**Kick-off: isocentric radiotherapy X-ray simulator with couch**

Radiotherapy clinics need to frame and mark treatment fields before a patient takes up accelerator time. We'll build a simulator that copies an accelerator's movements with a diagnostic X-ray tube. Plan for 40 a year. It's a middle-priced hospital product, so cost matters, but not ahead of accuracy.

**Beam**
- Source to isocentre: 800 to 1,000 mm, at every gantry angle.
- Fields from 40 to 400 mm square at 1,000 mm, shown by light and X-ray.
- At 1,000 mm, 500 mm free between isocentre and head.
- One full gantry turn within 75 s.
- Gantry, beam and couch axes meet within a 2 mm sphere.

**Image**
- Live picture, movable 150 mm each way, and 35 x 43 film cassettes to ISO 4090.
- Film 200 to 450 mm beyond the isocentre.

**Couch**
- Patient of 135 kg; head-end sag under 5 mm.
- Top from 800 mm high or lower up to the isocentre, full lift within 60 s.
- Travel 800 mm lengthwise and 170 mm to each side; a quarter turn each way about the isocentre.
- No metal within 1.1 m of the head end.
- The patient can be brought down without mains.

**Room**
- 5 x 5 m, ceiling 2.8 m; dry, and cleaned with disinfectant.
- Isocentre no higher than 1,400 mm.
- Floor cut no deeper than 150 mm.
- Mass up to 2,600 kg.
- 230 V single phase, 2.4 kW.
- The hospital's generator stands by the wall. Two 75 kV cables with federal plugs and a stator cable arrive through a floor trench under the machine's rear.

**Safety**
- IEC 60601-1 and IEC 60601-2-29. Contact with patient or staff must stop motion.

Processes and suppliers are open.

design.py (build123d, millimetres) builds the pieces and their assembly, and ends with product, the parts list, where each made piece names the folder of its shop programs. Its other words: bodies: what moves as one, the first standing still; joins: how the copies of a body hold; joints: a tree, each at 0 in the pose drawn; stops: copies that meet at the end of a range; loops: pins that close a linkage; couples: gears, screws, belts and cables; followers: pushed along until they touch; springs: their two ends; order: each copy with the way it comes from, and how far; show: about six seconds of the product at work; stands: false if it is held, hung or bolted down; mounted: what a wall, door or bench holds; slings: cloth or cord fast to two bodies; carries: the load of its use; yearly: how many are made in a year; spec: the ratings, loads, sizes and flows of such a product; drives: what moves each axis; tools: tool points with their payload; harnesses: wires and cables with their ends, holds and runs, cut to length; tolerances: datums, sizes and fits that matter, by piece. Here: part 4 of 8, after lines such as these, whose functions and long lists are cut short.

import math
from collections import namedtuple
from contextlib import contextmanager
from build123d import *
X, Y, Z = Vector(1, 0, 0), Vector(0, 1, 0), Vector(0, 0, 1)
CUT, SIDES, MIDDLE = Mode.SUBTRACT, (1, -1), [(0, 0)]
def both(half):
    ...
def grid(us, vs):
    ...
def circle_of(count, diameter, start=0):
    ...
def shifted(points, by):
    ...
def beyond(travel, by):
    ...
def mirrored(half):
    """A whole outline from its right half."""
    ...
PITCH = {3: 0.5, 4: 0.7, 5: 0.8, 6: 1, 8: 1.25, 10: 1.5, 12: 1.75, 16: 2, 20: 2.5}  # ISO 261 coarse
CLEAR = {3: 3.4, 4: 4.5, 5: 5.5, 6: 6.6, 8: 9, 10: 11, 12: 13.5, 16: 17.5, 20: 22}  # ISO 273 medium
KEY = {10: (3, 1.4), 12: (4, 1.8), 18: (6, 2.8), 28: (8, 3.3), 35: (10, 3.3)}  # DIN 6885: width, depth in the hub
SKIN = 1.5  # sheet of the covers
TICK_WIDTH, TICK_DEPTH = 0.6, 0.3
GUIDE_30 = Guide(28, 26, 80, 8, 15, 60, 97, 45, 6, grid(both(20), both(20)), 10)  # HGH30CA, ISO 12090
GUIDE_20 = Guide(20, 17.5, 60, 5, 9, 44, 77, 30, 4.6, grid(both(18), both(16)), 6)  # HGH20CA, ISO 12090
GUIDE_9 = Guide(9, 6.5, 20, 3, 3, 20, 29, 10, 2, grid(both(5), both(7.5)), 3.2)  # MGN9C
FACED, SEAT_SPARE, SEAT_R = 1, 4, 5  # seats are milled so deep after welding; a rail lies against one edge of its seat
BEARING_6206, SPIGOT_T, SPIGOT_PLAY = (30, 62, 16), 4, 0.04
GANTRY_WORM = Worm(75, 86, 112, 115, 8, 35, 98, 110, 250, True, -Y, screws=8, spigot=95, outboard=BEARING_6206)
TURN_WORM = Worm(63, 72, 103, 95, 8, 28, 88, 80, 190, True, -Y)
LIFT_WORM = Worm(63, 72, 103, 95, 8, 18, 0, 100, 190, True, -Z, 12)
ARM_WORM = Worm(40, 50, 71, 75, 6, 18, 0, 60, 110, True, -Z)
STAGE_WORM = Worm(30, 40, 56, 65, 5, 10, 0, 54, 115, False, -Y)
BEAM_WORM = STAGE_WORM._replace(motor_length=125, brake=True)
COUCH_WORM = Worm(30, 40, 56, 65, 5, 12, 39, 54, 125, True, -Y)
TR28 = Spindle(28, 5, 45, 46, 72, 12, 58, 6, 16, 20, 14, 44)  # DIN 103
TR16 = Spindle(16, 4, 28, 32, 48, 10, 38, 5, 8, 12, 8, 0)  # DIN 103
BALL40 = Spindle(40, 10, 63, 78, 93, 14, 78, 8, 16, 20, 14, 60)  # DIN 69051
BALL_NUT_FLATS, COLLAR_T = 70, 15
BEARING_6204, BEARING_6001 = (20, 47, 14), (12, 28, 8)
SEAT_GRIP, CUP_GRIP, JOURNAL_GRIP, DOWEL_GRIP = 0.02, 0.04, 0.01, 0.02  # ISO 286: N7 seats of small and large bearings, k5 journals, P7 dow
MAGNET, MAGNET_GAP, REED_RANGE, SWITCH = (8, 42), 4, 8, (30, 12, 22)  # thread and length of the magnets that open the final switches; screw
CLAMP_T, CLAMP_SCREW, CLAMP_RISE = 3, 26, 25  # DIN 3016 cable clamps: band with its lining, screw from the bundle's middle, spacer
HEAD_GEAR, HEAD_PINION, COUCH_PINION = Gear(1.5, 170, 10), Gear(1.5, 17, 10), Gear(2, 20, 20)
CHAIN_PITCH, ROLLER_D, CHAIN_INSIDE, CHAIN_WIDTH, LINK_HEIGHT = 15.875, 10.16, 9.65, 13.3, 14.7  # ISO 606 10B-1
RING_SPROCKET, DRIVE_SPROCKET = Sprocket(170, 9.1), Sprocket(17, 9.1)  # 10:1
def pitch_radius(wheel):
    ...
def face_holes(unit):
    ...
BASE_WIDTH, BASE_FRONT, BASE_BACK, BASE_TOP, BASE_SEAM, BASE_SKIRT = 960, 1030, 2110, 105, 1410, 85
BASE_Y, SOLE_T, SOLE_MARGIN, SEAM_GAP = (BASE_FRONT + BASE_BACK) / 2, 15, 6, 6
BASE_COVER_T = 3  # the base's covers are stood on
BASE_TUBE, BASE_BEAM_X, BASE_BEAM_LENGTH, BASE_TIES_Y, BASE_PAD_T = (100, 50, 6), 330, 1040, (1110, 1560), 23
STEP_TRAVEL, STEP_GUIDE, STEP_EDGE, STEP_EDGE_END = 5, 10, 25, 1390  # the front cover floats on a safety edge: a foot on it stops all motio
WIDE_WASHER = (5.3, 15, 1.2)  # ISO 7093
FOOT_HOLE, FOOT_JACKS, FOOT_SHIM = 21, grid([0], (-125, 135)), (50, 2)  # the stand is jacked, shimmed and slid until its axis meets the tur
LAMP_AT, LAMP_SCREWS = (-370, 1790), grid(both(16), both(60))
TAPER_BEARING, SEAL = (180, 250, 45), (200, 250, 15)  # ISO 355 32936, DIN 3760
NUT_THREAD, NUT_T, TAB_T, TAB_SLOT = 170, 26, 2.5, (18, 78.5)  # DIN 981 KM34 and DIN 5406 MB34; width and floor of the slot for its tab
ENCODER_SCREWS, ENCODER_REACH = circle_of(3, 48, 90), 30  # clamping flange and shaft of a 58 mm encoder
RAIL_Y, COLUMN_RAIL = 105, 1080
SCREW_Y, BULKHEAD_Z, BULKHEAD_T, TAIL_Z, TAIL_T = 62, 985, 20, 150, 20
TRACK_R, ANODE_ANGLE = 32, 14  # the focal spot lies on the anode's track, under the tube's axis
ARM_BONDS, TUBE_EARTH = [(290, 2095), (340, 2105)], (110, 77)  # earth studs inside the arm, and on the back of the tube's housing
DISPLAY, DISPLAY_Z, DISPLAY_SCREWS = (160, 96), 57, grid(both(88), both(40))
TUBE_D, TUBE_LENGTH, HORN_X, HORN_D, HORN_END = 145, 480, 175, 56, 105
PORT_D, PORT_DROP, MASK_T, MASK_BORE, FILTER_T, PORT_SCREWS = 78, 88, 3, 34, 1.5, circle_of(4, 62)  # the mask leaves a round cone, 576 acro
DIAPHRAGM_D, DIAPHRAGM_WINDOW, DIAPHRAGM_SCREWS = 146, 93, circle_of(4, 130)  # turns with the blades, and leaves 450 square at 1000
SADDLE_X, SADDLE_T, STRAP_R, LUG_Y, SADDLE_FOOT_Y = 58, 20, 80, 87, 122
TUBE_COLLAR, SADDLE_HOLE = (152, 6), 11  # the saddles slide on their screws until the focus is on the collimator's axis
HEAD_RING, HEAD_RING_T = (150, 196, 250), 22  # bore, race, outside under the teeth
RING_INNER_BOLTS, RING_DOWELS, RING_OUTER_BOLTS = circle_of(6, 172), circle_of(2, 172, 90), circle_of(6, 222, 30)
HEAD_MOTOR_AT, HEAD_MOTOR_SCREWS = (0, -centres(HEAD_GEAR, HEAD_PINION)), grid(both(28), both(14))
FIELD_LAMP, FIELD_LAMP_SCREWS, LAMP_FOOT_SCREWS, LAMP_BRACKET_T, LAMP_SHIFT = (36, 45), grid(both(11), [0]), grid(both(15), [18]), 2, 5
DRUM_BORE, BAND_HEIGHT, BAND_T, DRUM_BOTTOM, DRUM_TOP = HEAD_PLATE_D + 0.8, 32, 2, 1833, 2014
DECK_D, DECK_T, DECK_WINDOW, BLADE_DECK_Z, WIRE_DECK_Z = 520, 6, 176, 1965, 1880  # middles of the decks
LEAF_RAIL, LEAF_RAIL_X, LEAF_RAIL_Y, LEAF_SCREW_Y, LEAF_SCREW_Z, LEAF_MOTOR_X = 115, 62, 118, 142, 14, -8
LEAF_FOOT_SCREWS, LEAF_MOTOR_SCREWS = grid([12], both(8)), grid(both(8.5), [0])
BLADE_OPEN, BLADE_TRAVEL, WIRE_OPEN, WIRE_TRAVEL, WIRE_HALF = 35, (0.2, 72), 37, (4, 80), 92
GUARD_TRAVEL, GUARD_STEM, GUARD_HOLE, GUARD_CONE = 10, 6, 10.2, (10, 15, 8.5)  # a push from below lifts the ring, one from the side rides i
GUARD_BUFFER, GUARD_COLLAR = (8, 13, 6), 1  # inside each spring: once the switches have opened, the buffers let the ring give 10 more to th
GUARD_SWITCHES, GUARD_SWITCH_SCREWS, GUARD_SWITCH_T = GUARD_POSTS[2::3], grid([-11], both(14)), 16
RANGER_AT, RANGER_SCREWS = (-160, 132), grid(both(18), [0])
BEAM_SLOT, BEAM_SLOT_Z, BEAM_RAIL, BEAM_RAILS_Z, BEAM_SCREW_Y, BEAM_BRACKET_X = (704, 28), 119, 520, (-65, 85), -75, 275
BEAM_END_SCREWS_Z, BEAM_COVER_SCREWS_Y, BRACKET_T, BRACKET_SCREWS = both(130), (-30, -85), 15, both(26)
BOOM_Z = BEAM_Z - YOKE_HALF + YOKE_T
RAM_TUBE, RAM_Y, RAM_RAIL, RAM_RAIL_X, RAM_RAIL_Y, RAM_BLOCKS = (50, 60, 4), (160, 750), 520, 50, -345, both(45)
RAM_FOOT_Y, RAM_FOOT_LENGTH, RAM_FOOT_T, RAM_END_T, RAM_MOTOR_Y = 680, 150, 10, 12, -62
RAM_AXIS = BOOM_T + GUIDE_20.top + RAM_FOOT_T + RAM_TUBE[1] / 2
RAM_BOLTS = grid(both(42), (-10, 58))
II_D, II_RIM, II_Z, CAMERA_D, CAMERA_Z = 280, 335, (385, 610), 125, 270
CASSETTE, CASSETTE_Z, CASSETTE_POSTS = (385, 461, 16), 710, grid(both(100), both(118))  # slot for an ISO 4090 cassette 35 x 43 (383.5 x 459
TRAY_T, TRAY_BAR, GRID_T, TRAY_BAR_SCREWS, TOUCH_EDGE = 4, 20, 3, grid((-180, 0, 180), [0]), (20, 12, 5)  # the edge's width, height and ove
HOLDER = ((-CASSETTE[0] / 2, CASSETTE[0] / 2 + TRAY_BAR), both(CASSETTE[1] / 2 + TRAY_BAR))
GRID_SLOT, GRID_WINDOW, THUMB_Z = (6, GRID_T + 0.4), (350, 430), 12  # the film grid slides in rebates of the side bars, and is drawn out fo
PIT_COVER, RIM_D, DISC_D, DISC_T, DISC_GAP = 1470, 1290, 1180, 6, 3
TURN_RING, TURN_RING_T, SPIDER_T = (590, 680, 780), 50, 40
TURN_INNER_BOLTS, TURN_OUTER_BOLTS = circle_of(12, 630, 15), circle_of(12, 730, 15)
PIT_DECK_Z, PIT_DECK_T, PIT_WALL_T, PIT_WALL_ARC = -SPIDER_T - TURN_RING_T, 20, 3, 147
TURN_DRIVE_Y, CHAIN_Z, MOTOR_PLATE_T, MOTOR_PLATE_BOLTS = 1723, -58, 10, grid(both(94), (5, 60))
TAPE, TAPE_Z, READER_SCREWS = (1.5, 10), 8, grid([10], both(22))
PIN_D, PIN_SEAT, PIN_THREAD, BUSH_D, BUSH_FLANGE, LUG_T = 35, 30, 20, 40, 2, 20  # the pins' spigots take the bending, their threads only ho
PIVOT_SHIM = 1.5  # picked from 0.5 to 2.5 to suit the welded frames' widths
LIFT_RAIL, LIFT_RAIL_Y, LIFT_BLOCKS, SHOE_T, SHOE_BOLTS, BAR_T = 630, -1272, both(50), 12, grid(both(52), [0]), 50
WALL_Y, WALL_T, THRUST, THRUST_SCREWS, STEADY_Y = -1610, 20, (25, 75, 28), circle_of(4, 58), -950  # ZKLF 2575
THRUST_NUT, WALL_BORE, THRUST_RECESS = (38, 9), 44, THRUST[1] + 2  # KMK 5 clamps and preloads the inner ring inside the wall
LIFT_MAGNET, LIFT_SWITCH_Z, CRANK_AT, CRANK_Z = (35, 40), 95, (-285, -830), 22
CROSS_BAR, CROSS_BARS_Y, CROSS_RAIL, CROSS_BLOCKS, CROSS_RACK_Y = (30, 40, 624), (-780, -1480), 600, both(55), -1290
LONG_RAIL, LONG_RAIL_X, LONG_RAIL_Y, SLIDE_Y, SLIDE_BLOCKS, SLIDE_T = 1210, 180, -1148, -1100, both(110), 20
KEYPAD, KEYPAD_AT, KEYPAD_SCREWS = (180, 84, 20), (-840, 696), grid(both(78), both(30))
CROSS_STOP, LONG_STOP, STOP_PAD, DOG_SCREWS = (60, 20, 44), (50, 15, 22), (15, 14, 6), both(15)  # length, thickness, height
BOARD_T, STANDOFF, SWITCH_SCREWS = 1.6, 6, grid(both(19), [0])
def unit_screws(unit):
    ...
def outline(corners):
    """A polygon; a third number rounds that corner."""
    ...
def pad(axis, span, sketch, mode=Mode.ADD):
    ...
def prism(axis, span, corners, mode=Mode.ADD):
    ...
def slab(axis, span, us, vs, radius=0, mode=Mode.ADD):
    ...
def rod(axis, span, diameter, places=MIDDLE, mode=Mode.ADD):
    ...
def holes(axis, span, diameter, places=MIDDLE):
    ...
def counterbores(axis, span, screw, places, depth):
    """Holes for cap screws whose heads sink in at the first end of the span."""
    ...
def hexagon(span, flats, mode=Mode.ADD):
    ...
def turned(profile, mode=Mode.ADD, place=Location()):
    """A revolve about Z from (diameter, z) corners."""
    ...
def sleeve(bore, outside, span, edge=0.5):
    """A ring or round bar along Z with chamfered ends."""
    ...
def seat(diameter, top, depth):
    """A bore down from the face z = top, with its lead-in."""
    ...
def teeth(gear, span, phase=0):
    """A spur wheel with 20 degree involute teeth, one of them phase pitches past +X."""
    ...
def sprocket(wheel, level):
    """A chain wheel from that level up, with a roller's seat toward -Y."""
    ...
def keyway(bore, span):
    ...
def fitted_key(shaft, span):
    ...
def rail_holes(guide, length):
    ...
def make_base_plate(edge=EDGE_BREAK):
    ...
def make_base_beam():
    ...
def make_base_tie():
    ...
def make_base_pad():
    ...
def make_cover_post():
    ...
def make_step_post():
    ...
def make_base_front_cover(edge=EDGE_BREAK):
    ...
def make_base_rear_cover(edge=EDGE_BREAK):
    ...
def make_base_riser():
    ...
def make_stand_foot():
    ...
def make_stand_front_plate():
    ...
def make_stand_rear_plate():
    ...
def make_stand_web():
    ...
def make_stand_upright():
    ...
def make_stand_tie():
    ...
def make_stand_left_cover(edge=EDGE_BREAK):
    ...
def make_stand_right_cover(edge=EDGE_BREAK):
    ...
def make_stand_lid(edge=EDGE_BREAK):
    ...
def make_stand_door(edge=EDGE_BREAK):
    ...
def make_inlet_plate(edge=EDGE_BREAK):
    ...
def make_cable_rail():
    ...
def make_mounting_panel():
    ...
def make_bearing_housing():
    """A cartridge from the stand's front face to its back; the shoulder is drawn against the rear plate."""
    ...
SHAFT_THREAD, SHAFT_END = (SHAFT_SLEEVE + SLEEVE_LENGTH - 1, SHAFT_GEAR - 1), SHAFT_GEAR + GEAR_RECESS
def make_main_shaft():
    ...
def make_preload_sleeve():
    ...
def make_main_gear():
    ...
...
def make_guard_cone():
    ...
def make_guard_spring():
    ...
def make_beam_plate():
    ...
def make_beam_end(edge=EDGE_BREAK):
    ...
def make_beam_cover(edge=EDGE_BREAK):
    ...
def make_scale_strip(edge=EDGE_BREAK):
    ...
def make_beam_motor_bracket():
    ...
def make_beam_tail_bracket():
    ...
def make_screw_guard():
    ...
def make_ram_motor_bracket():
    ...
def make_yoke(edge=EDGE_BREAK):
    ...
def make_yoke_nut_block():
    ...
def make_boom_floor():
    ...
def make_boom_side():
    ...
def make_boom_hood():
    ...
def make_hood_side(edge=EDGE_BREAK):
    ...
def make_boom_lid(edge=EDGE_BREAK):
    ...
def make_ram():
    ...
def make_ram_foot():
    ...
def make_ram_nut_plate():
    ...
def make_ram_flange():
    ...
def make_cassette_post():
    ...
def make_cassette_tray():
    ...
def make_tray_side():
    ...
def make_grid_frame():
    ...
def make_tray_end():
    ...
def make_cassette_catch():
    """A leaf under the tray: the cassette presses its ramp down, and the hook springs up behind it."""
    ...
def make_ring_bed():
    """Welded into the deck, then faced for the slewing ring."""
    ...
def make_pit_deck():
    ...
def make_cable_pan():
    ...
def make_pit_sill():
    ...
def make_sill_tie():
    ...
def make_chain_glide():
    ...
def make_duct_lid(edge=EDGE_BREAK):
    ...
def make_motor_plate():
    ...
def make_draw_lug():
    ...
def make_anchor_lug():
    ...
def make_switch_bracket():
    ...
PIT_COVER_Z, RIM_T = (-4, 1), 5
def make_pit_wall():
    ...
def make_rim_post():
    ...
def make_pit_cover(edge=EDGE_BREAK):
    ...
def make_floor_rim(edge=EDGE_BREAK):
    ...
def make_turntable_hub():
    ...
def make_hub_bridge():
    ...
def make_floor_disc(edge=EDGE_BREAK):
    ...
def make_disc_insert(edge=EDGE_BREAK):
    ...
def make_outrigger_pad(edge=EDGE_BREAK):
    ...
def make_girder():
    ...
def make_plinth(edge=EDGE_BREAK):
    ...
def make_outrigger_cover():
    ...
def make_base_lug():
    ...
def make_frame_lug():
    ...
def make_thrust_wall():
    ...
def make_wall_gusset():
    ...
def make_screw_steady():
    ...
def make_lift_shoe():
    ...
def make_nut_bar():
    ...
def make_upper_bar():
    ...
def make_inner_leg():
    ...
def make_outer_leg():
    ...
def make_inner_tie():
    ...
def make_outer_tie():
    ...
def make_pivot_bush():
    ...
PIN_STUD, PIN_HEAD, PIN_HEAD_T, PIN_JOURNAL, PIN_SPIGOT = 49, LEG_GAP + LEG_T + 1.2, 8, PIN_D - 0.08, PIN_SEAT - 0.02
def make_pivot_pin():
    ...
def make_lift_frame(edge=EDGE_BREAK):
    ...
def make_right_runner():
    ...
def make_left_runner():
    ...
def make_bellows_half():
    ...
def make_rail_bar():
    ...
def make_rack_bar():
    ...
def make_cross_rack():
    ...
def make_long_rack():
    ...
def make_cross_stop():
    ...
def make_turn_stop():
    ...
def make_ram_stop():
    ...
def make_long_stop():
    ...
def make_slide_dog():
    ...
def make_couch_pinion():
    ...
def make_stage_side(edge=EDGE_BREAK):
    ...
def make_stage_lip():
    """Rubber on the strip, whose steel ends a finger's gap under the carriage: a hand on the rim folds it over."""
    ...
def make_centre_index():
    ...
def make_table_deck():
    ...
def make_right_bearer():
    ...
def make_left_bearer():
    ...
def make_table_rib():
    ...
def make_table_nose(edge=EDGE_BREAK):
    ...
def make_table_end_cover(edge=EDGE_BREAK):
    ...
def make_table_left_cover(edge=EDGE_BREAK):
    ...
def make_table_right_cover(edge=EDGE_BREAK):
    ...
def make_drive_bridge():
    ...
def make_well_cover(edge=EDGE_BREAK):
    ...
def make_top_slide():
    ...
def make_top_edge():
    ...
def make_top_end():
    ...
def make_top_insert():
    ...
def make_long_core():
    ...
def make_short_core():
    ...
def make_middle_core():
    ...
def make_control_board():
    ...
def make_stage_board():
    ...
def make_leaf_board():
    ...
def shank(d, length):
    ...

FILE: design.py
def make_dowel(d, length):
    with BuildPart() as pin:
        sleeve(0, d, (0, length), 0.1 * d)
    return pin.part


def make_foot_shim():
    size, thickness = FOOT_SHIM
    with BuildPart() as shim:
        slab(Z, (0, thickness), both(size / 2), both(size / 2), 3)
        slab(Z, (0, thickness), (-size, 9), both(9), 8, CUT)
    return shim.part


def make_stop_collar(spindle):
    with BuildPart() as collar:  # its clamping screw is not drawn
        sleeve(spindle.d, spindle.collar, (0, COLLAR_T))
        slab(Z, (0, COLLAR_T), (0, spindle.collar), both(0.8), mode=CUT)
    return collar.part


def make_switch_magnet():
    with BuildPart() as magnet:
        sleeve(0, MAGNET[0], (-MAGNET[1], 0))
        hexagon((-3, 0), 4, CUT)
    return magnet.part


def make_cable_clamp(bundle, nut=0):
    """The bundle runs along X, and the screw is on +Y."""
    axis = [(0, bundle / 2 + CLAMP_T)]
    with BuildPart() as clip:
        rod(X, both(10), bundle + 2 * CLAMP_T, axis)
        slab(Z, (0, 2), both(10), (0, CLAMP_SCREW + 7))
        holes(X, both(10), bundle, axis)
        if nut:
            slab(Z, (2, 2 + nut), both(5), [CLAMP_SCREW + v for v in both(5)], 1)
        holes(Z, (0, 2 + nut), 6 if nut else CLEAR[6], [(0, CLAMP_SCREW)])
    return clip.part


def make_clamp_spacer():
    with BuildPart() as spacer:
        sleeve(CLEAR[6], 18, (0, CLAMP_RISE))
    return spacer.part


def make_board_spacer():
    with BuildPart() as spacer:
        sleeve(3.2, 6, (0, STANDOFF), 0.2)
    return spacer.part


MOUNT_HEIGHT = 6


def make_tie_mount(size):
    with BuildPart() as mount:
        slab(Z, (0, 2), both(size / 2), both(size / 2), 2)
        slab(Z, (2, MOUNT_HEIGHT), both(size / 3), both(4))
        slab(Y, both(4), both(size / 5), (2, 4), mode=CUT)
    return mount.part


def rail_section(guide, play=0):
    x, top = guide.width / 2 + play, guide.height
    return mirrored([(x, 0), (x, 0.4 * top), (x - 0.12 * top, 0.52 * top), (x - 0.12 * top, 0.64 * top), (x, 0.76 * top), (x, top + play)])


def make_rail(guide, length):
    with BuildPart() as rail:
        prism(X, both(length / 2), rail_section(guide))
        counterbores(Z, (guide.height, 0), guide.screw, grid(rail_holes(guide, length), [0]), guide.height - guide.seat)
    return rail.part


def make_guide_block(guide):
    with BuildPart() as block:
        slab(Z, (guide.lift, guide.top), both(0.34 * guide.block_length), both(guide.block_width / 2))
        slab(Z, (guide.lift, guide.top - 0.6), both(guide.block_length / 2), both(guide.block_width / 2 - 0.4))  # end caps and wipers
        prism(X, both(guide.block_length), rail_section(guide, 0.05), CUT)
        holes(Z, (guide.top - guide.depth, guide.top), guide.screw, guide.holes)
    return block.part


SLEEVE_RECESS, CRANK_HEXAGON = 8, circle_of(6, 11.5)


def motor_outlet(unit):
    """Where the motor's socket or lead is, in the gear motor's own frame."""
    return Vector(unit.half + unit.motor_length - 18, unit.centres, unit.width / 2) + unit.outlet * (unit.motor / 2 + 1)


def make_gear_motor(unit):
    """Worm gear case on z = 0 with its motor along +X; brake and encoder sit under the caps at the motor's end."""
    axis, end, radius = [(unit.centres, unit.width / 2)], unit.half + unit.motor_length, unit.motor / 2
    square = [[c + v for v in both(radius)] for c in axis[0]]
    stator_end = end - 34 - 0.2 * unit.motor_length * unit.brake
    with BuildPart() as case:
        slab(Z, (4, unit.width - 4), both(unit.half), (-unit.half, unit.centres + radius), unit.half / 4)
        rod(Z, (0, unit.width), unit.circle + 2.6 * unit.screw)
        slab(X, (unit.half / 2, unit.half + 10), *square, radius / 4)
        prism(X, (unit.half + 10, stator_end), shifted([(u * f, v * f) for (u, v), f in zip(circle_of(32, unit.motor - 1), [1, 1, 0.9, 0.9] * 8)], axis[0]))
        rod(X, (stator_end, end - 33), 0.94 * unit.motor, axis)
        rod(X, (end - 33, end), 0.8 * unit.motor, axis)
        if unit.stub:
            prism(X, (end, end + unit.stub), shifted(CRANK_HEXAGON, axis[0]))
            rod(Y, (unit.centres, unit.centres + radius + 35), 8, [(end - 50, unit.width / 2)])  # lifts the brake
        with Locations(Plane(motor_outlet(unit), z_dir=unit.outlet)):
            Cylinder(10, radius, align=(Align.CENTER, Align.CENTER, Align.MAX))
        holes(Z, (0, unit.width), unit.shaft + 14.2)
        if unit.spigot:
            sleeve(unit.shaft + 16, unit.spigot - SPIGOT_PLAY, (-SPIGOT_T, 1))
        holes(Z, (0.38 * unit.width - 0.05, 0.62 * unit.width + 0.05), 1.6 * unit.centres + 1)
        holes(Z, (unit.width - SLEEVE_RECESS, unit.width), unit.shaft + 26)
        holes(Z, (0, 2.5 * unit.screw), unit.screw, face_holes(unit))
    return case.part


def make_gear_output(unit):  # worm, rotor and bearings are not drawn
    top = unit.width - SLEEVE_RECESS
    with BuildPart() as output:
        sleeve(0 if unit.reach else unit.shaft, unit.shaft + 14, (0, top))
        sleeve(unit.shaft + 10, 1.6 * unit.centres, (0.38 * unit.width, 0.62 * unit.width))  # worm wheel
        if unit.reach:
            sleeve(0, unit.shaft - 0.03, (-unit.reach, 1))
            fitted_key(unit.shaft, (2 - unit.reach, -0.35 * unit.reach))
        else:
            keyway(unit.shaft, (0, top))
        if unit.outboard:
            sleeve(0, unit.outboard[0] + JOURNAL_GRIP, (-unit.reach - unit.outboard[2], 1 - unit.reach))
    return output.part


THRUST_THREAD = (FACED - WALL_T, FACED - WALL_T + THRUST_NUT[1] + 3)


def make_thrust_nut():
    outside, width = THRUST_NUT
    with BuildPart() as nut:
        sleeve(THRUST[0], outside, (0, width))
        with PolarLocations(outside / 2, 4):
            Box(4, 5, 2 * width, mode=CUT)
    return nut.part


def make_lead_screw(spindle, unit, length, journal=0):
    """Screw with machined ends: keyed and threaded above z = 0, a bearing seat below z = -length. One with a journal for a thrust bearing has its thread behind that, and floats in the hub."""
    hub, drive, tail, step = unit.width - SLEEVE_RECESS, unit.shaft - 0.02, spindle.tail + JOURNAL_GRIP, spindle.tail + 4
    if journal:
        root, tip = THRUST_THREAD
        end = [(spindle.d, -journal), (THRUST[0] + JOURNAL_GRIP, -journal), (THRUST[0] + JOURNAL_GRIP, root - 1), (THRUST[0], root), (THRUST[0], tip), (drive, tip), (drive, hub - 3), (drive - 2, hub - 2), (0, hub - 2)]
    else:
        end = [(spindle.d, 0), (drive, 0), (drive, hub - 3), (spindle.lock, hub - 2), (spindle.lock, hub + 1.3 * spindle.lock), (0, hub + 1.3 * spindle.lock)]
    with BuildPart() as screw:
        turned([(0, -length - spindle.tail_length), (tail - 1, -length - spindle.tail_length), (tail, 1 - length - spindle.tail_length), (tail, -length), (step - 0.5, -length),
                (step - 0.5, 2 - length), (spindle.d, 2 - length), *end])
        fitted_key(unit.shaft, (5, hub - 8))
    return screw.part


def make_flange_nut(spindle):
    with BuildPart() as nut:
        sleeve(0, spindle.nut, (-spindle.nut_length, 1))
        rod(Z, (0, spindle.flange_t), spindle.flange)
        holes(Z, (-spindle.nut_length, spindle.flange_t), spindle.d + 0.1)
        holes(Z, (0, spindle.flange_t), CLEAR[spindle.screw], face_holes(spindle))
        if spindle is BALL40:
            slab(Z, both(spindle.flange), both(spindle.flange), both(BALL_NUT_FLATS / 2), mode=Mode.INTERSECT)
    return nut.part


def race(bearing):
    return bearing[0] + 0.32 * (bearing[1] - bearing[0])


def make_inner_ring(bearing):  # bearings are drawn as two rings without their balls or rollers
    with BuildPart() as ring:
        sleeve(bearing[0], race(bearing), (0, bearing[2]), 0.3)
    return ring.part


def make_outer_ring(bearing, screws=()):
    with BuildPart() as ring:
        sleeve(race(bearing) + 0.1, bearing[1], (0, bearing[2]), 0.3)
        if screws:
            holes(Z, (0, bearing[2]), CLEAR[6], screws)
    return ring.part


TAPER_RACE = (226, 206)


def make_bearing_cone():
    bore, _, width = TAPER_BEARING
    with BuildPart() as cone:
        turned([(bore + 3, 0), (TAPER_RACE[0], 0), (TAPER_RACE[1], width), (bore, width), (bore, 1.5)])
    return cone.part


def make_bearing_cup():
    _, outside, width = TAPER_BEARING
    with BuildPart() as cup:
        turned([(TAPER_RACE[0] + 0.2, 0), (outside, 0), (outside, width - 1.5), (outside - 3, width), (TAPER_RACE[1] + 0.2, width)])
    return cup.part


def make_shaft_seal():
    bore, outside, width = SEAL
    with BuildPart() as seal:
        turned([(outside - 12, 0), (outside, 0), (outside, width), (bore + 8, width), (bore - 1, 5), (bore + 8, 3), (bore + 16, width - 4), (outside - 12, width - 4)])
    return seal.part


def make_tab_washer():
    with BuildPart() as washer:
        with BuildSketch():
            Circle(102)
            with PolarLocations(107, 19):
                Rectangle(18, 14)
            with Locations((116, 0)):
                Rectangle(20, 16, mode=CUT)
            Circle(NUT_THREAD / 2 + 0.3, mode=CUT)
            with Locations((NUT_THREAD / 2, 0)):
                Rectangle(12, 16)
        extrude(amount=TAB_T)
        slab(Z, (0, 10), (106 - TAB_T, 106), both(7))  # the tab that is bent into the nut
    return washer.part


def make_shaft_nut():
    with BuildPart() as nut:
        sleeve(NUT_THREAD, 220, (0, NUT_T), 1)
        with PolarLocations(110, 4):
            Box(14, 16, 2 * NUT_T, mode=CUT)
    return nut.part


def make_encoder():
    with BuildPart() as case:
        turned([(10.2, -10), (36, -10), (36, 0), (58, 0), (58, 88), (54, 92), (0, 92), (0, 21), (10.2, 21)])
        holes(Z, (0, 8), 4, ENCODER_SCREWS)
    return case.part


def make_plain_shaft(d, reach):
    with BuildPart() as shaft:
        sleeve(0, d, (-reach, 20))
        slab(Z, (-reach, -0.25 * reach), (d / 2 - 0.5, d), both(d), mode=CUT)
    return shaft.part


def make_head_ring_inner():
    bore, track, _ = HEAD_RING
    with BuildPart() as ring:
        sleeve(bore, track, (-HEAD_RING_T - FACED, 0))
        holes(Z, (-14, 0), 5, RING_INNER_BOLTS)
        holes(Z, (-8, 0), 6.02, RING_DOWELS)
    return ring.part


def make_head_ring_gear():
    _, track, outside = HEAD_RING
    with BuildPart() as ring:
        rod(Z, (0, HEAD_RING_T), outside)
        teeth(HEAD_GEAR, (HEAD_RING_T - HEAD_GEAR.width, HEAD_RING_T))
        holes(Z, (0, HEAD_RING_T), track + 0.2)
        holes(Z, (0, 12), 5, RING_OUTER_BOLTS)
    return ring.part


def make_turn_ring_inner():
    bore, track, _ = TURN_RING
    with BuildPart() as ring:
        sleeve(bore, track, (-FACED, TURN_RING_T - 6), 1)
        counterbores(Z, (TURN_RING_T - 6, -FACED), 12, TURN_INNER_BOLTS, 14)
    return ring.part


def make_turn_ring_outer():
    _, track, outside = TURN_RING
    with BuildPart() as ring:
        rod(Z, (6, TURN_RING_T), outside)
        sprocket(RING_SPROCKET, CHAIN_Z - PIT_DECK_Z - RING_SPROCKET.width / 2)
        holes(Z, (0, TURN_RING_T), track + 0.4)
        holes(Z, (TURN_RING_T - 30, TURN_RING_T), 12, TURN_OUTER_BOLTS)
    return ring.part


def make_angle_tape():
    with BuildPart() as tape:
        rolled_ring(TURN_RING[2], *TAPE)
    return tape.part


def make_tape_reader():
    """It reads toward -X."""
    with BuildPart() as reader:
        slab(Z, (0, 19), (0, 20), both(16), 2)
        slab(Z, (0, 4), (2, 18), both(28), 3)
        holes(Z, (0, 4), CLEAR[4], READER_SCREWS)
    return reader.part


SPROCKET_HUB, SPROCKET_HUB_LENGTH = 60, 21
SPROCKET_SCREW_Z = DRIVE_SPROCKET.width + SPROCKET_HUB_LENGTH / 2


def make_drive_sprocket():
    through = (0, DRIVE_SPROCKET.width + SPROCKET_HUB_LENGTH)
    with BuildPart() as wheel:
        sprocket(DRIVE_SPROCKET, 0)
        rod(Z, through, SPROCKET_HUB)
        seat(TURN_WORM.shaft, through[1], through[1])
        keyway(TURN_WORM.shaft, through)
        holes(X, (0, SPROCKET_HUB), 8, [(0, SPROCKET_SCREW_Z)])
    return wheel.part


CHAIN_WHEELS = ((pitch_radius(RING_SPROCKET), 0), (pitch_radius(DRIVE_SPROCKET), TURN_DRIVE_Y))
CHAIN_SLANT = math.degrees(math.asin((CHAIN_WHEELS[0][0] - CHAIN_WHEELS[1][0]) / TURN_DRIVE_Y))


def on_wheel(wheel, angle, offset=0):
    return shifted(circle_of(1, 2 * (wheel[0] + offset), angle), (0, wheel[1]))[0]


def chain_loop(offset):
    with BuildSketch() as loop:
        add(outline(mirrored([on_wheel(wheel, CHAIN_SLANT, offset) for wheel in CHAIN_WHEELS])))
        for radius, y in CHAIN_WHEELS:
            with Locations((0, y)):
                Circle(radius + offset)
    return loop.sketch


def make_chain():
    large, small = 360 / RING_SPROCKET.teeth, 360 / DRIVE_SPROCKET.teeth
    on_ring = [on_wheel(CHAIN_WHEELS[0], k * large - 90) for k in range(1 + int((90 + CHAIN_SLANT) / large))]
    on_drive = [on_wheel(CHAIN_WHEELS[1], 90 - k * small) for k in range(1 + int((90 - CHAIN_SLANT) / small))]
    start, span = Vector(on_ring[-1]), Vector(on_drive[-1]) - Vector(on_ring[-1])
    links = round(span.length / CHAIN_PITCH)
    between = [tuple(start + span * k / links)[:2] for k in range(1, links)]
    with BuildPart() as chain:  # the links' plates are drawn as two bands
        for side in SIDES:
            pad(Z, (side * CHAIN_INSIDE / 2, side * CHAIN_WIDTH / 2), chain_loop(LINK_HEIGHT / 2) - chain_loop(-LINK_HEIGHT / 2))
        rod(Z, both(CHAIN_INSIDE / 2), ROLLER_D, [on_ring[0], on_drive[0], *mirrored(on_ring[1:] + between + on_drive[1:])])
    return chain.part


def make_shim_ring():
    with BuildPart() as ring:
        rod(Z, (0, PIVOT_SHIM), PIN_D + 10)
        holes(Z, (0, PIVOT_SHIM), PIN_D + 0.1)
    return ring.part


def make_grease_nipple():
    with BuildPart() as nipple:
        turned([*shank(6, 5.5), (6, 3), (4.5, 5), (6.5, 6.5), (4, 9.5), (0, 9.5)])
        hexagon((0, 3), 7)
    return nipple.part


def make_hand_crank():
    with BuildPart() as crank:
        rod(Y, (0, 24), 18)
        rod(Y, (24, 70), 40)  # step-up gear
        slab(Y, (24, 30), (0, 110), both(10), 5)  # torque arm
        rod(Y, (70, 130), 10)
        slab(Y, (130, 138), (-10, 110), both(10), 9)
        rod(Y, (138, 218), 18, [(100, 0)])
        prism(Y, (0, 14), CRANK_HEXAGON, CUT)
    return crank.part


def make_crank_clip():
    with BuildPart() as clip:
        slab(Z, (0, 2), both(10), both(20), 2)
        slab(Y, both(15), both(2), (2, CRANK_Z))
        rod(Y, both(15), 12.4, [(0, CRANK_Z)])
        holes(Y, both(15), 10, [(0, CRANK_Z)])
        prism(Y, both(15), mirrored([(4.5, CRANK_Z), (4.5, CRANK_Z + 2.4), (7, CRANK_Z + 7)]), CUT)
    return clip.part


def make_keypad():
    length, height, depth = KEYPAD
    with BuildPart() as keypad:
        slab(Z, (0, depth), both(length / 2), both(height / 2), 8)
        rod(Z, (depth, depth + 1.5), 13, grid(range(-72, 19, 22), (0, 22)))
        rod(Z, (depth, depth + 4), 19, [(40, 11)])  # override key switch
        slab(Z, (depth + 1, depth + 4), (39, 41), (7, 15), mode=CUT)
        slab(Z, (depth, depth + 4), both(75), (-34, -18), 6)  # dead-man bar
        rod(Z, (depth, depth + 10), 26, [(68, 14)])  # stop key
        holes(Z, (0, 10), 4, KEYPAD_SCREWS)
    return keypad.part


def make_stop_pad():
    width, height, thickness = STOP_PAD
    with BuildPart() as buffer:
        slab(Z, (0, thickness), both(width / 2), both(height / 2), 1)
    return buffer.part


def make_limit_sensor():
    length, width, height = SWITCH
    with BuildPart() as switch:
        slab(Z, (0, height), both(length / 2), both(width / 2), 1.5)
        slab(Z, (0, 3), both(length / 2 + 8), both(width / 2), 3)
        holes(Z, (0, 3), CLEAR[3], SWITCH_SCREWS)
    return switch.part


RING_T = 0.8  # a ring terminal


def make_bond_stud():
    with BuildPart() as stud:
        slab(Z, (0, 1), both(16), both(16), 3)
        sleeve(0, 5, (0, 12))
        hexagon((1 + RING_T, 5 + RING_T), 8)
    return stud.part


def make_earth_stud():
    with BuildPart() as stud:
        turned([*shank(5, 8), (5, 0), (10, 0), (10, 1), (5, 1), (5, 9), (0, 9)])
        hexagon((1, 5), 8)
    return stud.part


HEAD_MOTOR_LENGTH, HEAD_MOTOR_REACH = 100, 24


def make_head_motor():
    with BuildPart() as motor:
        slab(Z, (0, 5), both(35), both(22), 4)
        turned([(0, 5), (42, 5), (42, 42), (38, 43), (38, 86), (34, 87), (34, HEAD_MOTOR_LENGTH), (0, HEAD_MOTOR_LENGTH)])
        holes(Z, (0, 21), 8.2)
        holes(Z, (0, 5), CLEAR[4], HEAD_MOTOR_SCREWS)
    return motor.part


LEAF_MOTOR_LENGTH, LEAF_SPINDLE = 70, 126


def make_leaf_motor():
    with BuildPart() as motor:
        turned([(6.2, 0), (22, 0), (22, 30), (21, 31), (21, 60), (19, 61), (19, LEAF_MOTOR_LENGTH), (0, LEAF_MOTOR_LENGTH), (0, 11), (6.2, 11)])
        holes(Z, (0, 6), 3, LEAF_MOTOR_SCREWS)
    return motor.part


def make_leaf_spindle():
    with BuildPart() as spindle:
        sleeve(0, 6, (-LEAF_SPINDLE, 10))
    return spindle.part


def make_leaf_nut():
    with BuildPart() as nut:
        rod(Z, (-14, 0), 10)
        hexagon((0, 3), 12)
        holes(Z, (-14, 3), 6.1)
    return nut.part


def make_lead_mask():
    with BuildPart() as mask:
        rod(Z, (0, MASK_T), PORT_D - 2)
        holes(Z, (0, MASK_T), MASK_BORE)
        holes(Z, (0, MASK_T), CLEAR[4], PORT_SCREWS)
    return mask.part


def make_lead_diaphragm():
    with BuildPart() as mask:
        rod(Z, (0, MASK_T), DIAPHRAGM_D)
        slab(Z, (0, MASK_T), both(DIAPHRAGM_WINDOW / 2), both(DIAPHRAGM_WINDOW / 2), 1, CUT)
        holes(Z, (0, MASK_T), CLEAR[4], DIAPHRAGM_SCREWS)
    return mask.part


def make_square_wire(ends):
    with BuildPart() as wire:
        slab(Z, (-TICK_DEPTH, 0), ends, both(TICK_DEPTH / 2))
    return wire.part


def make_guard_switch():
    with BuildPart() as case:
        slab(Z, (0, GUARD_SWITCH_T), (-18, 7), both(9), 2)
        slab(Z, (0, 3), (-18, -4), both(18), 2)
        holes(Z, (0, 3), CLEAR[3], GUARD_SWITCH_SCREWS)
        holes(Z, (GUARD_SWITCH_T - GUARD_TRAVEL - 4.5, GUARD_SWITCH_T - 2), 9.2)
        holes(Z, (GUARD_SWITCH_T - 2, GUARD_SWITCH_T), 7.2)
    return case.part


def make_guard_plunger():
    with BuildPart() as plunger:  # contacts and return spring are not drawn
        rod(Z, (GUARD_SWITCH_T - 4, GUARD_SWITCH_T - 2), 9)
        rod(Z, (GUARD_SWITCH_T - 2, WIRE_DECK_Z - DECK_T / 2 - DRUM_BOTTOM - CONE_Z - GUARD_CONE[2]), 7)
    return plunger.part


def make_lead_blade():
    with BuildPart() as blade:
        slab(Z, (0, 3), (0, 72), both(74))
    return blade.part


def make_field_wire():
    with BuildPart() as wire:
        rod(Y, both(WIRE_HALF), 0.5, [(0, SKIN + 0.5)])
        rod(Z, (0, SKIN + 1.2), 1.5, grid([0], both(WIRE_HALF)))  # crimped end sleeves
    return wire.part


def make_mirror():
    with BuildPart() as glass:
        slab(Z, (0, 1), both(43), (-46, 70))
    return glass.part


def make_field_lamp():
    diameter, length = FIELD_LAMP
    with BuildPart() as lamp:
        turned([(0, 0), (diameter, 0), (diameter, length - 8), (12, length), (0, length)])
        holes(Z, (0, 10), 4, FIELD_LAMP_SCREWS)
    return lamp.part


def make_range_finder():
    with BuildPart() as ranger:
        prism(Y, both(22), [(-36, 0), (-36, -20, 6), (18, -24, 6), (36, -12, 4), (36, 0)])
        holes(Z, (-10, 0), 4, RANGER_SCREWS)
    return ranger.part


def make_display():
    with BuildPart() as display:
        slab(Z, (-12, 0), both(DISPLAY[0] / 2 + 14), both(DISPLAY[1] / 2 + 2), 3)
        slab(Z, (0, SKIN + 1), both(DISPLAY[0] / 2), both(DISPLAY[1] / 2), 2)
        for u, v in grid(both(38), (-30, 0, 30)):
            slab(Z, (SKIN + 0.5, SKIN + 1), (u - 30, u + 30), (v - 10, v + 10), mode=CUT)
        holes(Z, (-8, 0), 3, DISPLAY_SCREWS)
    return display.part


def make_tube_housing():
    """Along Z, the focus and the port toward -Y from the origin, and the cable horns toward +X."""
    half, inside, collar = TUBE_LENGTH / 2, TUBE_D - 14, SADDLE_X + SADDLE_T / 2 + 0.2
    end = [(0, half), (TUBE_D - 44, half), (TUBE_D - 40, half + 2), (TUBE_D - 2, half + 2, 12), (TUBE_D - 2, half - 24), (TUBE_D - 5, half - 25), (TUBE_D, half - 27)]
    with BuildPart() as housing:
        turned(end + [(p[0], -p[1], *p[2:]) for p in end[::-1]])
        rod(X, (0, HORN_END), HORN_D, grid([0], both(HORN_X)))
        rod(X, (0, TUBE_D / 2 + 12), 24, [(0, -110)])
        rod(X, (0, TUBE_EARTH[1]), 16, [(0, TUBE_EARTH[0])])
        holes(X, (TUBE_EARTH[1] - 9, TUBE_EARTH[1]), 5, [(0, TUBE_EARTH[0])])
        rod(Y, (-PORT_DROP, 0), PORT_D)
        for side in SIDES:
            rod(Z, (side * collar, side * (collar + TUBE_COLLAR[1])), TUBE_COLLAR[0])
            rod(Z, (side * half, side * (half + 3)), 44)  # oil plug
        holes(Y, (-TUBE_D, 4.5 - TUBE_D / 2), 6.1, grid([0], both(SADDLE_X)))
        holes(Z, both(half - 30), inside)
        for side in SIDES:
            rod(Z, (side * 165, side * half), 60)  # insulators
        holes(Z, (165, 180), 44)
        holes(Y, (-PORT_DROP, -60), 46)  # its oil-tight window is not drawn
        holes(Y, (-PORT_DROP, 10 - PORT_DROP), 4, PORT_SCREWS)
        holes(X, (0, HORN_END), 38, grid([0], both(HORN_X)))
    return housing.part


def make_tube_envelope():
    outside = [(0, -165), (52, -165), (52, -55), (112, -28), (112, 45), (72, 70), (72, 140)]
    inside = [(30, 140), (30, 137), (67, 137), (67, 68), (107, 43), (107, -26), (47, -53), (47, -160), (12, -160), (12, -70), (0, -70)]
    with BuildPart() as envelope:
        turned(outside + inside)
    return envelope.part


def make_cathode():
    with BuildPart() as cathode:
        turned([(0, 30), (30, 30), (30, 140), (44, 140), (44, 180), (0, 180)])
        rod(Z, (12, 34), 24, [(0, -TRACK_R)])  # focusing cup
        slab(Z, (30, 36), both(10), (-40, 0))
    return cathode.part


def make_anode():
    rim, crown = ((TRACK_R - radius) * math.tan(math.radians(ANODE_ANGLE)) for radius in (45, 25))
    with BuildPart() as anode:
        turned([(12.2, -152), (43, -152), (43, -52), (30, -44), (9, -44), (9, -9), (90, -9), (90, rim), (50, crown), (14, crown), (14, 7), (0, 7), (0, -69), (12.2, -69)])
    return anode.part


def make_anode_stator():
    with BuildPart() as stator:
        turned([(52, -140), (104, -140), (104, -125), (TUBE_D - 14, -125), (TUBE_D - 14, -85), (104, -85), (104, -68), (52, -68)])
    return stator.part


HV_PLUG = 42


def make_hv_plug():
    with BuildPart() as plug:
        turned([(0, -60), (36, -60), (38, -20), (38, 0), (54, 0), (54, 14), (34, 16), (20, HV_PLUG), (0, HV_PLUG)])
    return plug.part


II_AXIS = BOOM_Z + RAM_AXIS


def make_intensifier():
    low, top, foot = II_Z[0] - II_AXIS, II_Z[1] - II_AXIS, CAMERA_Z - II_AXIS
    face = RAM_Y[0] - RAM_END_T
    with BuildPart() as tube:
        turned([(0, foot), (CAMERA_D, foot, 8), (CAMERA_D, low - 22), (CAMERA_D + 24, low - 20), (CAMERA_D + 24, low - 8), (II_D, low + 6, 16), (II_D, top - 40), (II_RIM, top - 34, 3), (II_RIM, top, 3),
                (II_D - 30, top), (II_D - 36, top - 5), (0, top - 5)])
        slab(Y, (II_D / 2 - 30, face), both(58), (-28, 74), 8)
        holes(Y, (face - 18, face), 8, RAM_BOLTS)
        holes(Z, (top - 16, top), 8, CASSETTE_POSTS)
    return tube.part


def make_scatter_grid():
    mouth = HOLDER[0][0]
    with BuildPart() as plate:
        slab(Z, (0, GRID_T), (mouth, CASSETTE[0] / 2), both(CASSETTE[1] / 2 + GRID_SLOT[0] - 0.3), 1)
        slab(Z, (0, GRID_T), (mouth - 16, mouth + 10), both(30), 6)  # tab
    return plate.part


def make_touch_edge():
    width, height, overhang = TOUCH_EDGE
    with BuildPart() as edge:
        slab(Z, (0, height), *(beyond(span, overhang) for span in HOLDER), 8)
        fillet(edge.faces().sort_by(Axis.Z)[-1].edges(), 6)
        slab(Z, (0, height), *((low + width - overhang, high - width + overhang) for low, high in HOLDER), 4, CUT)
    return edge.part


def make_step_edge():
    half, front = STEP_EDGE / 2, BASE_TIES_Y[0]
    with BuildPart() as edge:
        prism(Z, (0, BASE_TOP - BASE_COVER_T - SOLE_T - BASE_TUBE[1]),
              mirrored([(BASE_BEAM_X + half, front - half), (BASE_BEAM_X + half, STEP_EDGE_END), (BASE_BEAM_X - half, STEP_EDGE_END), (BASE_BEAM_X - half, front + half)]))
    return edge.part


def make_wide_washer():
    bore, outside, thickness = WIDE_WASHER
    with BuildPart() as washer:
        sleeve(bore, outside, (0, thickness), 0.1)
    return washer.part


def make_thumb_screw():
    with BuildPart() as screw:
        sleeve(0, 20, (0, 4))
        rod(Z, (-10, 0), 5)
    return screw.part


def make_guard_buffer():
    diameter, height, stud = GUARD_BUFFER
    with BuildPart() as buffer:
        rod(Z, (0, height), diameter)
        rod(Z, (-stud, height + stud), 3)
    return buffer.part


def make_disc_seal():
    with BuildPart() as seal:
        sleeve(DISC_D + 0.2, DISC_D + 2 * DISC_GAP, (PIT_COVER_Z[0], DISC_T - 1), 0.3)
    return seal.part


BUTTON_DEPTH = 42


def make_panel_button(head, height):
    with BuildPart() as button:
        turned([(0, -BUTTON_DEPTH), (20, -BUTTON_DEPTH), (20, -14), (22, -14), (22, 0), (30, 0), (29, 5), (head - 2, height - 5), (head, height - 3), (head - 4, height), (0, height)])
    return button.part


def make_ring_nut(d):
    with BuildPart() as nut:
        hexagon((0, 5), d + 6)
        holes(Z, (0, 5), d)
    return nut.part


MAINS_D = 10


def make_gland():
    with BuildPart() as gland:
        turned([(0, -10), (20, -10), (20, 0), (23, 0), (23, 20), (16, 26), (0, 26)])
        hexagon((0, 5), 24)
        holes(Z, (-10, 26), MAINS_D)
    return gland.part


def make_grommet(bore, hole, wall):
    half = [(bore, wall / 2 + 2), (hole + 3, wall / 2 + 2), (hole + 5, wall / 2), (hole, wall / 2)]
    with BuildPart() as grommet:
        turned(half + [(d, -z) for d, z in half[::-1]])
    return grommet.part


def make_warning_lamp():
    with BuildPart() as lamp:
        prism(Y, both(110), mirrored([(32, 0), (28, 22, 8)]))
        rod(X, (-35, 0), 14, [(-57, 10)])  # its lens
        holes(Z, (0, 10), 4, LAMP_SCREWS)
    return lamp.part


def make_panel_unit(unit):
    with BuildPart() as case:
        slab(Z, (0, unit.depth), both(unit.width / 2), both(unit.height / 2), 3)
        slab(Z, (0, 3), both(10), both(unit.height / 2 + 13), 3)
        with Locations((0, 0, unit.depth)):
            with GridLocations(8, 1, unit.width // 12, 1):
                Box(3, 0.6 * unit.height, 4, mode=CUT)
        holes(Z, (0, 3), CLEAR[4], unit_screws(unit))
    return case.part


# ================================================================ Parts list
WHITE, GREY, DARK, BLACK, BEIGE = "#d9d9d4 paint", "#8b9094 paint", "#34373b paint", "#111113 paint", "#b9aea2 paint"
S235, DC01, C45, ALLOY = "mild steel S235", "steel DC01", "steel C45", "alloy steel 42CrMo4"  # the last is bought quenched and tempered
AL6061, AL5052, STAINLESS = "aluminium 6061-T6", "aluminium 5052-H32", "stainless steel 304"
pieces, shapes = {}, {}


def made(material, finish, *makers, **more):
    for maker in makers:
        folder = maker.__name__.removeprefix("make_")
        name = folder.replace("_", " ").capitalize()
        pieces[name], shapes[name] = {"folder": folder, "material": material, "finish": finish, **more}, (maker,)


def bought(name, description, shape, finish="steel", material=C45, **more):
    pieces[name], shapes[name] = {"bought": description, "finish": finish, "material": material, **more}, shape


def tapped(d, places, start, end, male=False, pitch=None):
    return [{"male": male, "d": d, "pitch": pitch or PITCH[d], "from": [u, v, start], "to": [u, v, end]} for u, v in places]


made(S235, DARK, make_base_plate, make_base_beam, make_base_tie, make_base_pad, make_cover_post, make_step_post, make_pit_deck, make_ring_bed, make_pit_sill, make_sill_tie, make_pit_wall, make_duct_lid, make_base_riser,
     make_cable_pan, make_motor_plate, make_rim_post, make_turntable_hub, make_draw_lug, make_anchor_lug, make_turn_stop)
made(S235, GREY, make_hub_bridge, make_stand_foot, make_stand_front_plate, make_stand_rear_plate, make_stand_web, make_stand_upright, make_stand_tie, make_cable_rail, make_bearing_housing,
     make_balance_plate, make_inner_leg, make_outer_leg, make_inner_tie, make_outer_tie)

made(DC01, WHITE, make_base_front_cover, make_base_rear_cover, make_stand_left_cover, make_stand_right_cover, make_stand_lid, make_stand_door, make_inlet_plate, make_column_cap, make_column_hatch,
     make_carriage_cover, make_carriage_apron, make_arm_hatch, make_head_cover, make_head_door, make_head_lid, make_beam_cover, make_boom_lid, make_outrigger_cover, make_stage_side,
     make_table_end_cover, make_table_left_cover, make_table_right_cover, make_well_cover)
made(S235, WHITE, make_column_channel, make_column_back, make_cable_bridge, make_carriage_plate, make_right_cheek, make_left_cheek, make_arm_flange,
     make_arm_side, make_arm_top, make_arm_belly, make_head_plate, make_yoke, make_boom_floor, make_boom_side, make_boom_hood, make_hood_side,
     make_outrigger_pad, make_girder, make_plinth, make_base_lug, make_thrust_wall, make_wall_gusset, make_lift_frame, make_right_runner, make_left_runner, make_frame_lug,
     make_rail_bar, make_rack_bar, make_table_deck, make_right_bearer, make_left_bearer, make_table_rib, make_table_nose, make_cross_stop, make_long_stop, make_ram_stop)
made(S235, DARK, make_ram, make_ram_foot, make_ram_nut_plate, make_ram_flange)
made(S235, BLACK, make_beam_plate)
made(S235, "blackened steel", make_bulkhead, make_tail_bracket, make_nut_block, make_nut_spacer, make_lift_shoe, make_upper_bar, make_screw_steady, make_slide_dog,
     make_pinion_pillar, make_pinion_bridge)
made(S235, "zinc steel", make_mounting_panel, make_drive_bridge, make_encoder_plate)
made(S235, "#a9622c paint", make_pit_cover)
made(S235, "#3b464c paint", make_floor_rim)
made(S235, "#54575e paint", make_floor_disc, make_disc_insert)
made(DC01, BLACK, make_plumb_pointer, make_slot_liner, make_mirror_bracket, make_lamp_bracket, make_cable_arm)
made(DC01, "zinc steel", make_gear_guard, make_switch_bracket, make_screw_guard, make_leaf_bracket, make_blade_carrier)
made(ALLOY, "steel", make_main_shaft, threads=tapped(NUT_THREAD, MIDDLE, *SHAFT_THREAD[::-1], True, 3))
made(C45, "blackened steel", make_preload_sleeve, make_main_gear, make_drive_pinion, make_couch_pinion, make_cross_rack, make_long_rack)
made(ALLOY, "blackened steel", make_nut_bar)
made(ALLOY, "blackened steel", make_pivot_pin, threads=tapped(PIN_THREAD, MIDDLE, -3 - LUG_T, -PIN_STUD, True))
made("acetal (POM)", "white plastic", make_encoder_pinion, make_chain_glide)
made("brass C360", "brass", make_head_pinion, make_guard_cone)
made("phosphor bronze", "bronze", make_pivot_bush)
made(AL6061, "aluminium", make_dial_boss, make_top_deck, make_leaf_deck, make_short_pillar, make_long_pillar, make_leaf_slider, make_beam_motor_bracket, make_beam_tail_bracket,
     make_ram_motor_bracket, make_yoke_nut_block, make_top_insert)
made(AL6061, "aluminium", make_head_post, make_gear_guard_post, threads=tapped(6, MIDDLE, -2, -9, True))
made(AL6061, "aluminium", make_cassette_post, threads=tapped(8, MIDDLE, -2, -12, True))
made(AL6061, WHITE, make_drum_floor, make_beam_end, make_tray_side, make_tray_end)
made(AL6061, BEIGE, make_tube_saddle, make_tube_strap)
made("aluminium 1050-H14", "aluminium", make_beam_filter)
made(AL5052, WHITE, make_drum, make_cassette_tray, make_grid_frame)
made("stainless spring steel 301", "stainless steel", make_cassette_catch, flexible=True)
made(AL5052, BLACK, make_dial, make_scale_band, make_scale_strip, make_centre_index)
made(STAINLESS, "stainless steel", make_cheek_shim, make_wire_fork, make_guard_ring, make_guard_foot, make_guard_spring, make_flange_shim)
made(STAINLESS, "stainless steel", make_guard_post, threads=tapped(4, MIDDLE, *GUARD_THREAD, True))
made("acrylic", "clear", make_crosshair_plate)
made("rubber EPDM", "#d9d9d4 rubber", make_stage_lip)
made("fabric", "#d3d6c8 fabric", make_bellows_half)  # PVC-coated polyester
made("phenolic laminate", "#0d0d10 plastic", make_top_edge, make_top_end)
made(AL6061, BLACK, make_top_slide)
made("foam", "white foam", make_long_core, make_short_core, make_middle_core)
made("FR4", "green", make_control_board, make_stage_board, make_leaf_board)

RAILS = {"Column": (GUIDE_30, COLUMN_RAIL, 4.5, 880), "Beam": (GUIDE_20, BEAM_RAIL, 2.2, 300), "Ram": (GUIDE_20, RAM_RAIL, 2.2, 300), "Lift": (GUIDE_20, LIFT_RAIL, 2.2, 300),
         "Cross": (GUIDE_20, CROSS_RAIL, 2.2, 300), "Long": (GUIDE_20, LONG_RAIL, 2.2, 300), "Leaf": (GUIDE_9, LEAF_RAIL, 0.38, 16)}  # length, grams a mm, grams a block
for use, (guide, length, per_mm, grams) in RAILS.items():
    description = f"linear guide {'MGN9C' if guide is GUIDE_9 else 'HGH20CA' if guide is GUIDE_20 else 'HGH30CA'} with wipers, rail {length} long"
    bought(f"{use} rail", description, (make_rail, guide, length), "blackened steel" if use == "Long" else "steel", grams=round(per_mm * length))
    bought(f"{use} block", description, (make_guide_block, guide), grams=grams, threads=tapped(guide.screw, guide.holes, guide.top, guide.top - guide.depth))

for use, unit, description, grams in (
        ("Gantry", GANTRY_WORM, "double worm gearbox 300:1 with 35 mm output shaft and centring spigot, servo motor 230 V 550 W 1500 rpm, spring brake and absolute encoder", 24000),
        ("Turntable", TURN_WORM, "double worm gearbox 300:1 with servo motor 230 V 180 W 1500 rpm, spring brake and absolute encoder", 12000),
        ("Lift", LIFT_WORM, "worm gearbox 25:1 with servo motor 230 V 550 W 1500 rpm, spring brake with hand lever, crank stub and absolute encoder", 14000),
        ("Source", ARM_WORM, "worm gearbox 25:1 on taper roller bearings with servo motor 230 V 200 W 3000 rpm, spring brake and absolute encoder", 3900),
        ("Receptor", ARM_WORM, "worm gearbox 16:1 on taper roller bearings with servo motor 230 V 200 W 3000 rpm, spring brake and absolute encoder", 3900),
        ("Beam", BEAM_WORM, "worm gearbox 10:1 with DC motor 24 V 80 W 3000 rpm, spring brake and absolute encoder", 2600),
        ("Stage", STAGE_WORM, "worm gearbox 10:1 with DC motor 24 V 80 W 3000 rpm and absolute encoder", 2300),
        ("Couch", COUCH_WORM, "self-locking worm gearbox 100:1 with DC motor 24 V 60 W 3000 rpm, spring-applied output tooth clutch that opens only under current, and absolute encoder on the output", 2400)):
    bought(f"{use} gear motor", description, (make_gear_motor, unit), BLACK if unit is ARM_WORM else "#3d5f8a paint", "aluminium A380", grams=grams,
           threads=tapped(unit.screw, face_holes(unit), 0, 2.5 * unit.screw))
    bought(f"{use} gear output", description, (make_gear_output, unit), material=ALLOY if unit is GANTRY_WORM else C45)

COLUMN_SCREW, BEAM_SCREW, RAM_SCREW, LIFT_SCREW = BULKHEAD_Z + BULKHEAD_T - TAIL_Z - TAIL_T, 2 * BEAM_BRACKET_X + BRACKET_T, 410, STEADY_Y - WALL_Y
for use, spindle, unit, length, journal, description in (
        ("Column", TR28, ARM_WORM, COLUMN_SCREW, 0, "lead screw Tr28x5 with bronze flange and safety nut"), ("Beam", TR16, STAGE_WORM, BEAM_SCREW, 0, "lead screw Tr16x4 with bronze flange nut"),
        ("Ram", TR16, STAGE_WORM, RAM_SCREW, 0, "lead screw Tr16x4 with bronze flange nut"),
        ("Lift", BALL40, LIFT_WORM, LIFT_SCREW, WALL_T - FACED + THRUST[2], "ball screw 40x10 with flange and safety nut")):
    description += f", {length} long, ends machined and keyed"
    bought(f"{use} screw", description, (make_lead_screw, spindle, unit, length, journal), "blackened steel",
           threads=tapped(THRUST[0], MIDDLE, *THRUST_THREAD[::-1], True, 1.5) if journal else tapped(spindle.lock, MIDDLE, unit.width - SLEEVE_RECESS + 1.3 * spindle.lock, unit.width - SLEEVE_RECESS - 2, True))
    bought(f"{use} nut", description, (make_flange_nut, spindle), *(("steel", C45) if spindle is BALL40 else ("bronze", "phosphor bronze")))  # the safety nuts are not drawn

for name, description, bearing, screws in (("Tail bearing", "BEARING 6204", BEARING_6204, ()), ("Small bearing", "BEARING 6001", BEARING_6001, ()), ("Pinion bearing", "BEARING 6206", BEARING_6206, ()),
                                           ("Thrust bearing", "axial angular contact bearing ZKLF2575-2RS", THRUST, THRUST_SCREWS)):
    bought(f"{name} inner", description, (make_inner_ring, bearing), material="bearing steel 100Cr6")
    bought(f"{name} outer", description, (make_outer_ring, bearing, screws), material="bearing steel 100Cr6")

TUBE = "rotating-anode X-ray tube assembly 125 kV, oil-filled, lead-lined, with induction motor and thermal switch"
HEAD_BEARING, TURN_BEARING = "sealed four-point slewing bearing 150 bore, gear m1.5 z170", "sealed four-point slewing bearing 590 bore, sprocket 10B-1 z170"
HEAD_DRIVE, LEAF_DRIVE = "planetary gearbox 300:1 with DC motor 24 V 25 W, brake and absolute encoder", "lead screw drive Tr6x2 with gearbox 30:1, DC motor 24 V 5 W and absolute encoder"
ENCODER = "multi-turn absolute encoder 58 mm, 24 V, with geared limit switch, normally closed"
bought("Bearing cone", "taper roller bearing 32936", (make_bearing_cone,), material="bearing steel 100Cr6", grams=4000)
bought("Bearing cup", "taper roller bearing 32936", (make_bearing_cup,), material="bearing steel 100Cr6", grams=2700)
bought("Shaft seal", "radial shaft seal DIN 3760 200x250x15", (make_shaft_seal,), "black rubber", "rubber NBR", grams=300)
bought("Tab washer", "tab washer DIN 5406 MB34", (make_tab_washer,))
bought("Foot shim", "slotted machine shim 50 x 50, picked from 0.1 to 4", (make_foot_shim,), "stainless steel", STAINLESS)
for use, spindle in (("Column", TR28), ("Lift", BALL40)):
    bought(f"{use} collar", f"slit clamp collar {spindle.d} x {spindle.collar} x {COLLAR_T}", (make_stop_collar, spindle), "blackened steel")
bought("Shaft nut", "bearing lock nut KM34 M170x3", (make_shaft_nut,), threads=tapped(NUT_THREAD, MIDDLE, 0, NUT_T, pitch=3))
bought("Thrust nut", "bearing lock nut KMK 5 M25x1.5 with locking insert", (make_thrust_nut,), threads=tapped(THRUST[0], MIDDLE, 0, THRUST_NUT[1], pitch=1.5))
bought("Gantry encoder", ENCODER, (make_encoder,), BLACK, AL6061, grams=450, threads=tapped(4, ENCODER_SCREWS, 0, 8))
bought("Encoder shaft", ENCODER, (make_plain_shaft, 10, ENCODER_REACH))
bought("Head ring inner", HEAD_BEARING, (make_head_ring_inner,), threads=tapped(5, RING_INNER_BOLTS, 0, -14))
bought("Head ring gear", HEAD_BEARING, (make_head_ring_gear,), threads=tapped(5, RING_OUTER_BOLTS, 0, 12))
bought("Turn ring inner", TURN_BEARING, (make_turn_ring_inner,))
bought("Turn ring outer", TURN_BEARING, (make_turn_ring_outer,), threads=tapped(12, TURN_OUTER_BOLTS, TURN_RING_T, TURN_RING_T - 30))
bought("Drive sprocket", "sprocket ISO 606 10B-1 z17, bore 28 with keyway", (make_drive_sprocket,), "blackened steel",
       threads=[{"male": False, "d": 8, "pitch": PITCH[8], "from": [SPROCKET_HUB / 2, 0, SPROCKET_SCREW_Z], "to": [TURN_WORM.shaft / 2 + KEY[TURN_WORM.shaft][1], 0, SPROCKET_SCREW_Z]}])
bought("Angle tape", "self-adhesive absolute magnetic scale tape 10 x 1.5", (make_angle_tape,), "black rubber", "rubber", grams=150)
bought("Tape reader", "absolute magnetic reading head 24 V, CANopen", (make_tape_reader,), BLACK, AL6061, grams=60)
bought("Chain", "roller chain ISO 606 10B-1 with connecting link", (make_chain,), grams=4700)
bought("Stop pad", "self-adhesive polyurethane buffer pad 15 x 14 x 6", (make_stop_pad,), "black rubber", "TPU")
bought("Limit sensor", "inductive proximity sensor 5 V, open collector, range 10 mm", (make_limit_sensor,), "yellow plastic", "PA6", grams=25)
bought("Final switch", "magnetic reed limit switch, normally closed, 24 V 0.5 A, range 8 mm", (make_limit_sensor,), "red plastic", "PA6", grams=25)
bought("Switch magnet", "threaded barrel magnet M8 x 42", (make_switch_magnet,), "stainless steel", STAINLESS, threads=tapped(MAGNET[0], MIDDLE, 0, -MAGNET[1], True))
GANTRY_BUNDLE, SOURCE_BUNDLE = 33, 28
bought(f"Cable clamp {GANTRY_BUNDLE}", f"rubber-lined steel P-clip DIN 3016, {GANTRY_BUNDLE} x 20", (make_cable_clamp, GANTRY_BUNDLE), "zinc steel", DC01, grams=30)
bought(f"Cable clamp {SOURCE_BUNDLE}", f"rubber-lined steel P-clip DIN 3016, {SOURCE_BUNDLE} x 20, with weld nut M6", (make_cable_clamp, SOURCE_BUNDLE, 5), "zinc steel", DC01, grams=33,
       threads=tapped(6, [(0, CLAMP_SCREW)], 0, 7))
bought("Clamp spacer", "steel spacer 18 x 6.6 x 25", (make_clamp_spacer,), "zinc steel", S235)
bought("Earth stud", "earthing stud M5 with nut and serrated lock washer", (make_earth_stud,), "brass", "brass C360", threads=tapped(5, MIDDLE, 0, -8, True))
bought("Bond stud", "earthing stud M5 on a weld plate 32 x 32, with its nut", (make_bond_stud,), "copper", S235)
bought("Head motor", HEAD_DRIVE, (make_head_motor,), BLACK, grams=620)
bought("Head motor shaft", HEAD_DRIVE, (make_plain_shaft, 8, HEAD_MOTOR_REACH))
bought("Leaf motor", LEAF_DRIVE, (make_leaf_motor,), BLACK, grams=130, threads=tapped(3, LEAF_MOTOR_SCREWS, 0, 6))
bought("Leaf spindle", LEAF_DRIVE, (make_leaf_spindle,))
bought("Leaf nut", LEAF_DRIVE, (make_leaf_nut,), "bronze", "phosphor bronze", threads=tapped(10, MIDDLE, 0, -14, True))
# Mask, diaphragm and blades are shielding for ionising radiation: RoHS 2011/65/EU exempts their lead (Annex IV, 5)
bought("Lead mask", "lead port diaphragm 76 x 3, bore 34", (make_lead_mask,), GREY, "zinc", grams=120)
bought("Lead diaphragm", "lead sheet 3 mm, cut 146 round, window 93 x 93", (make_lead_diaphragm,), GREY, "zinc", grams=275)
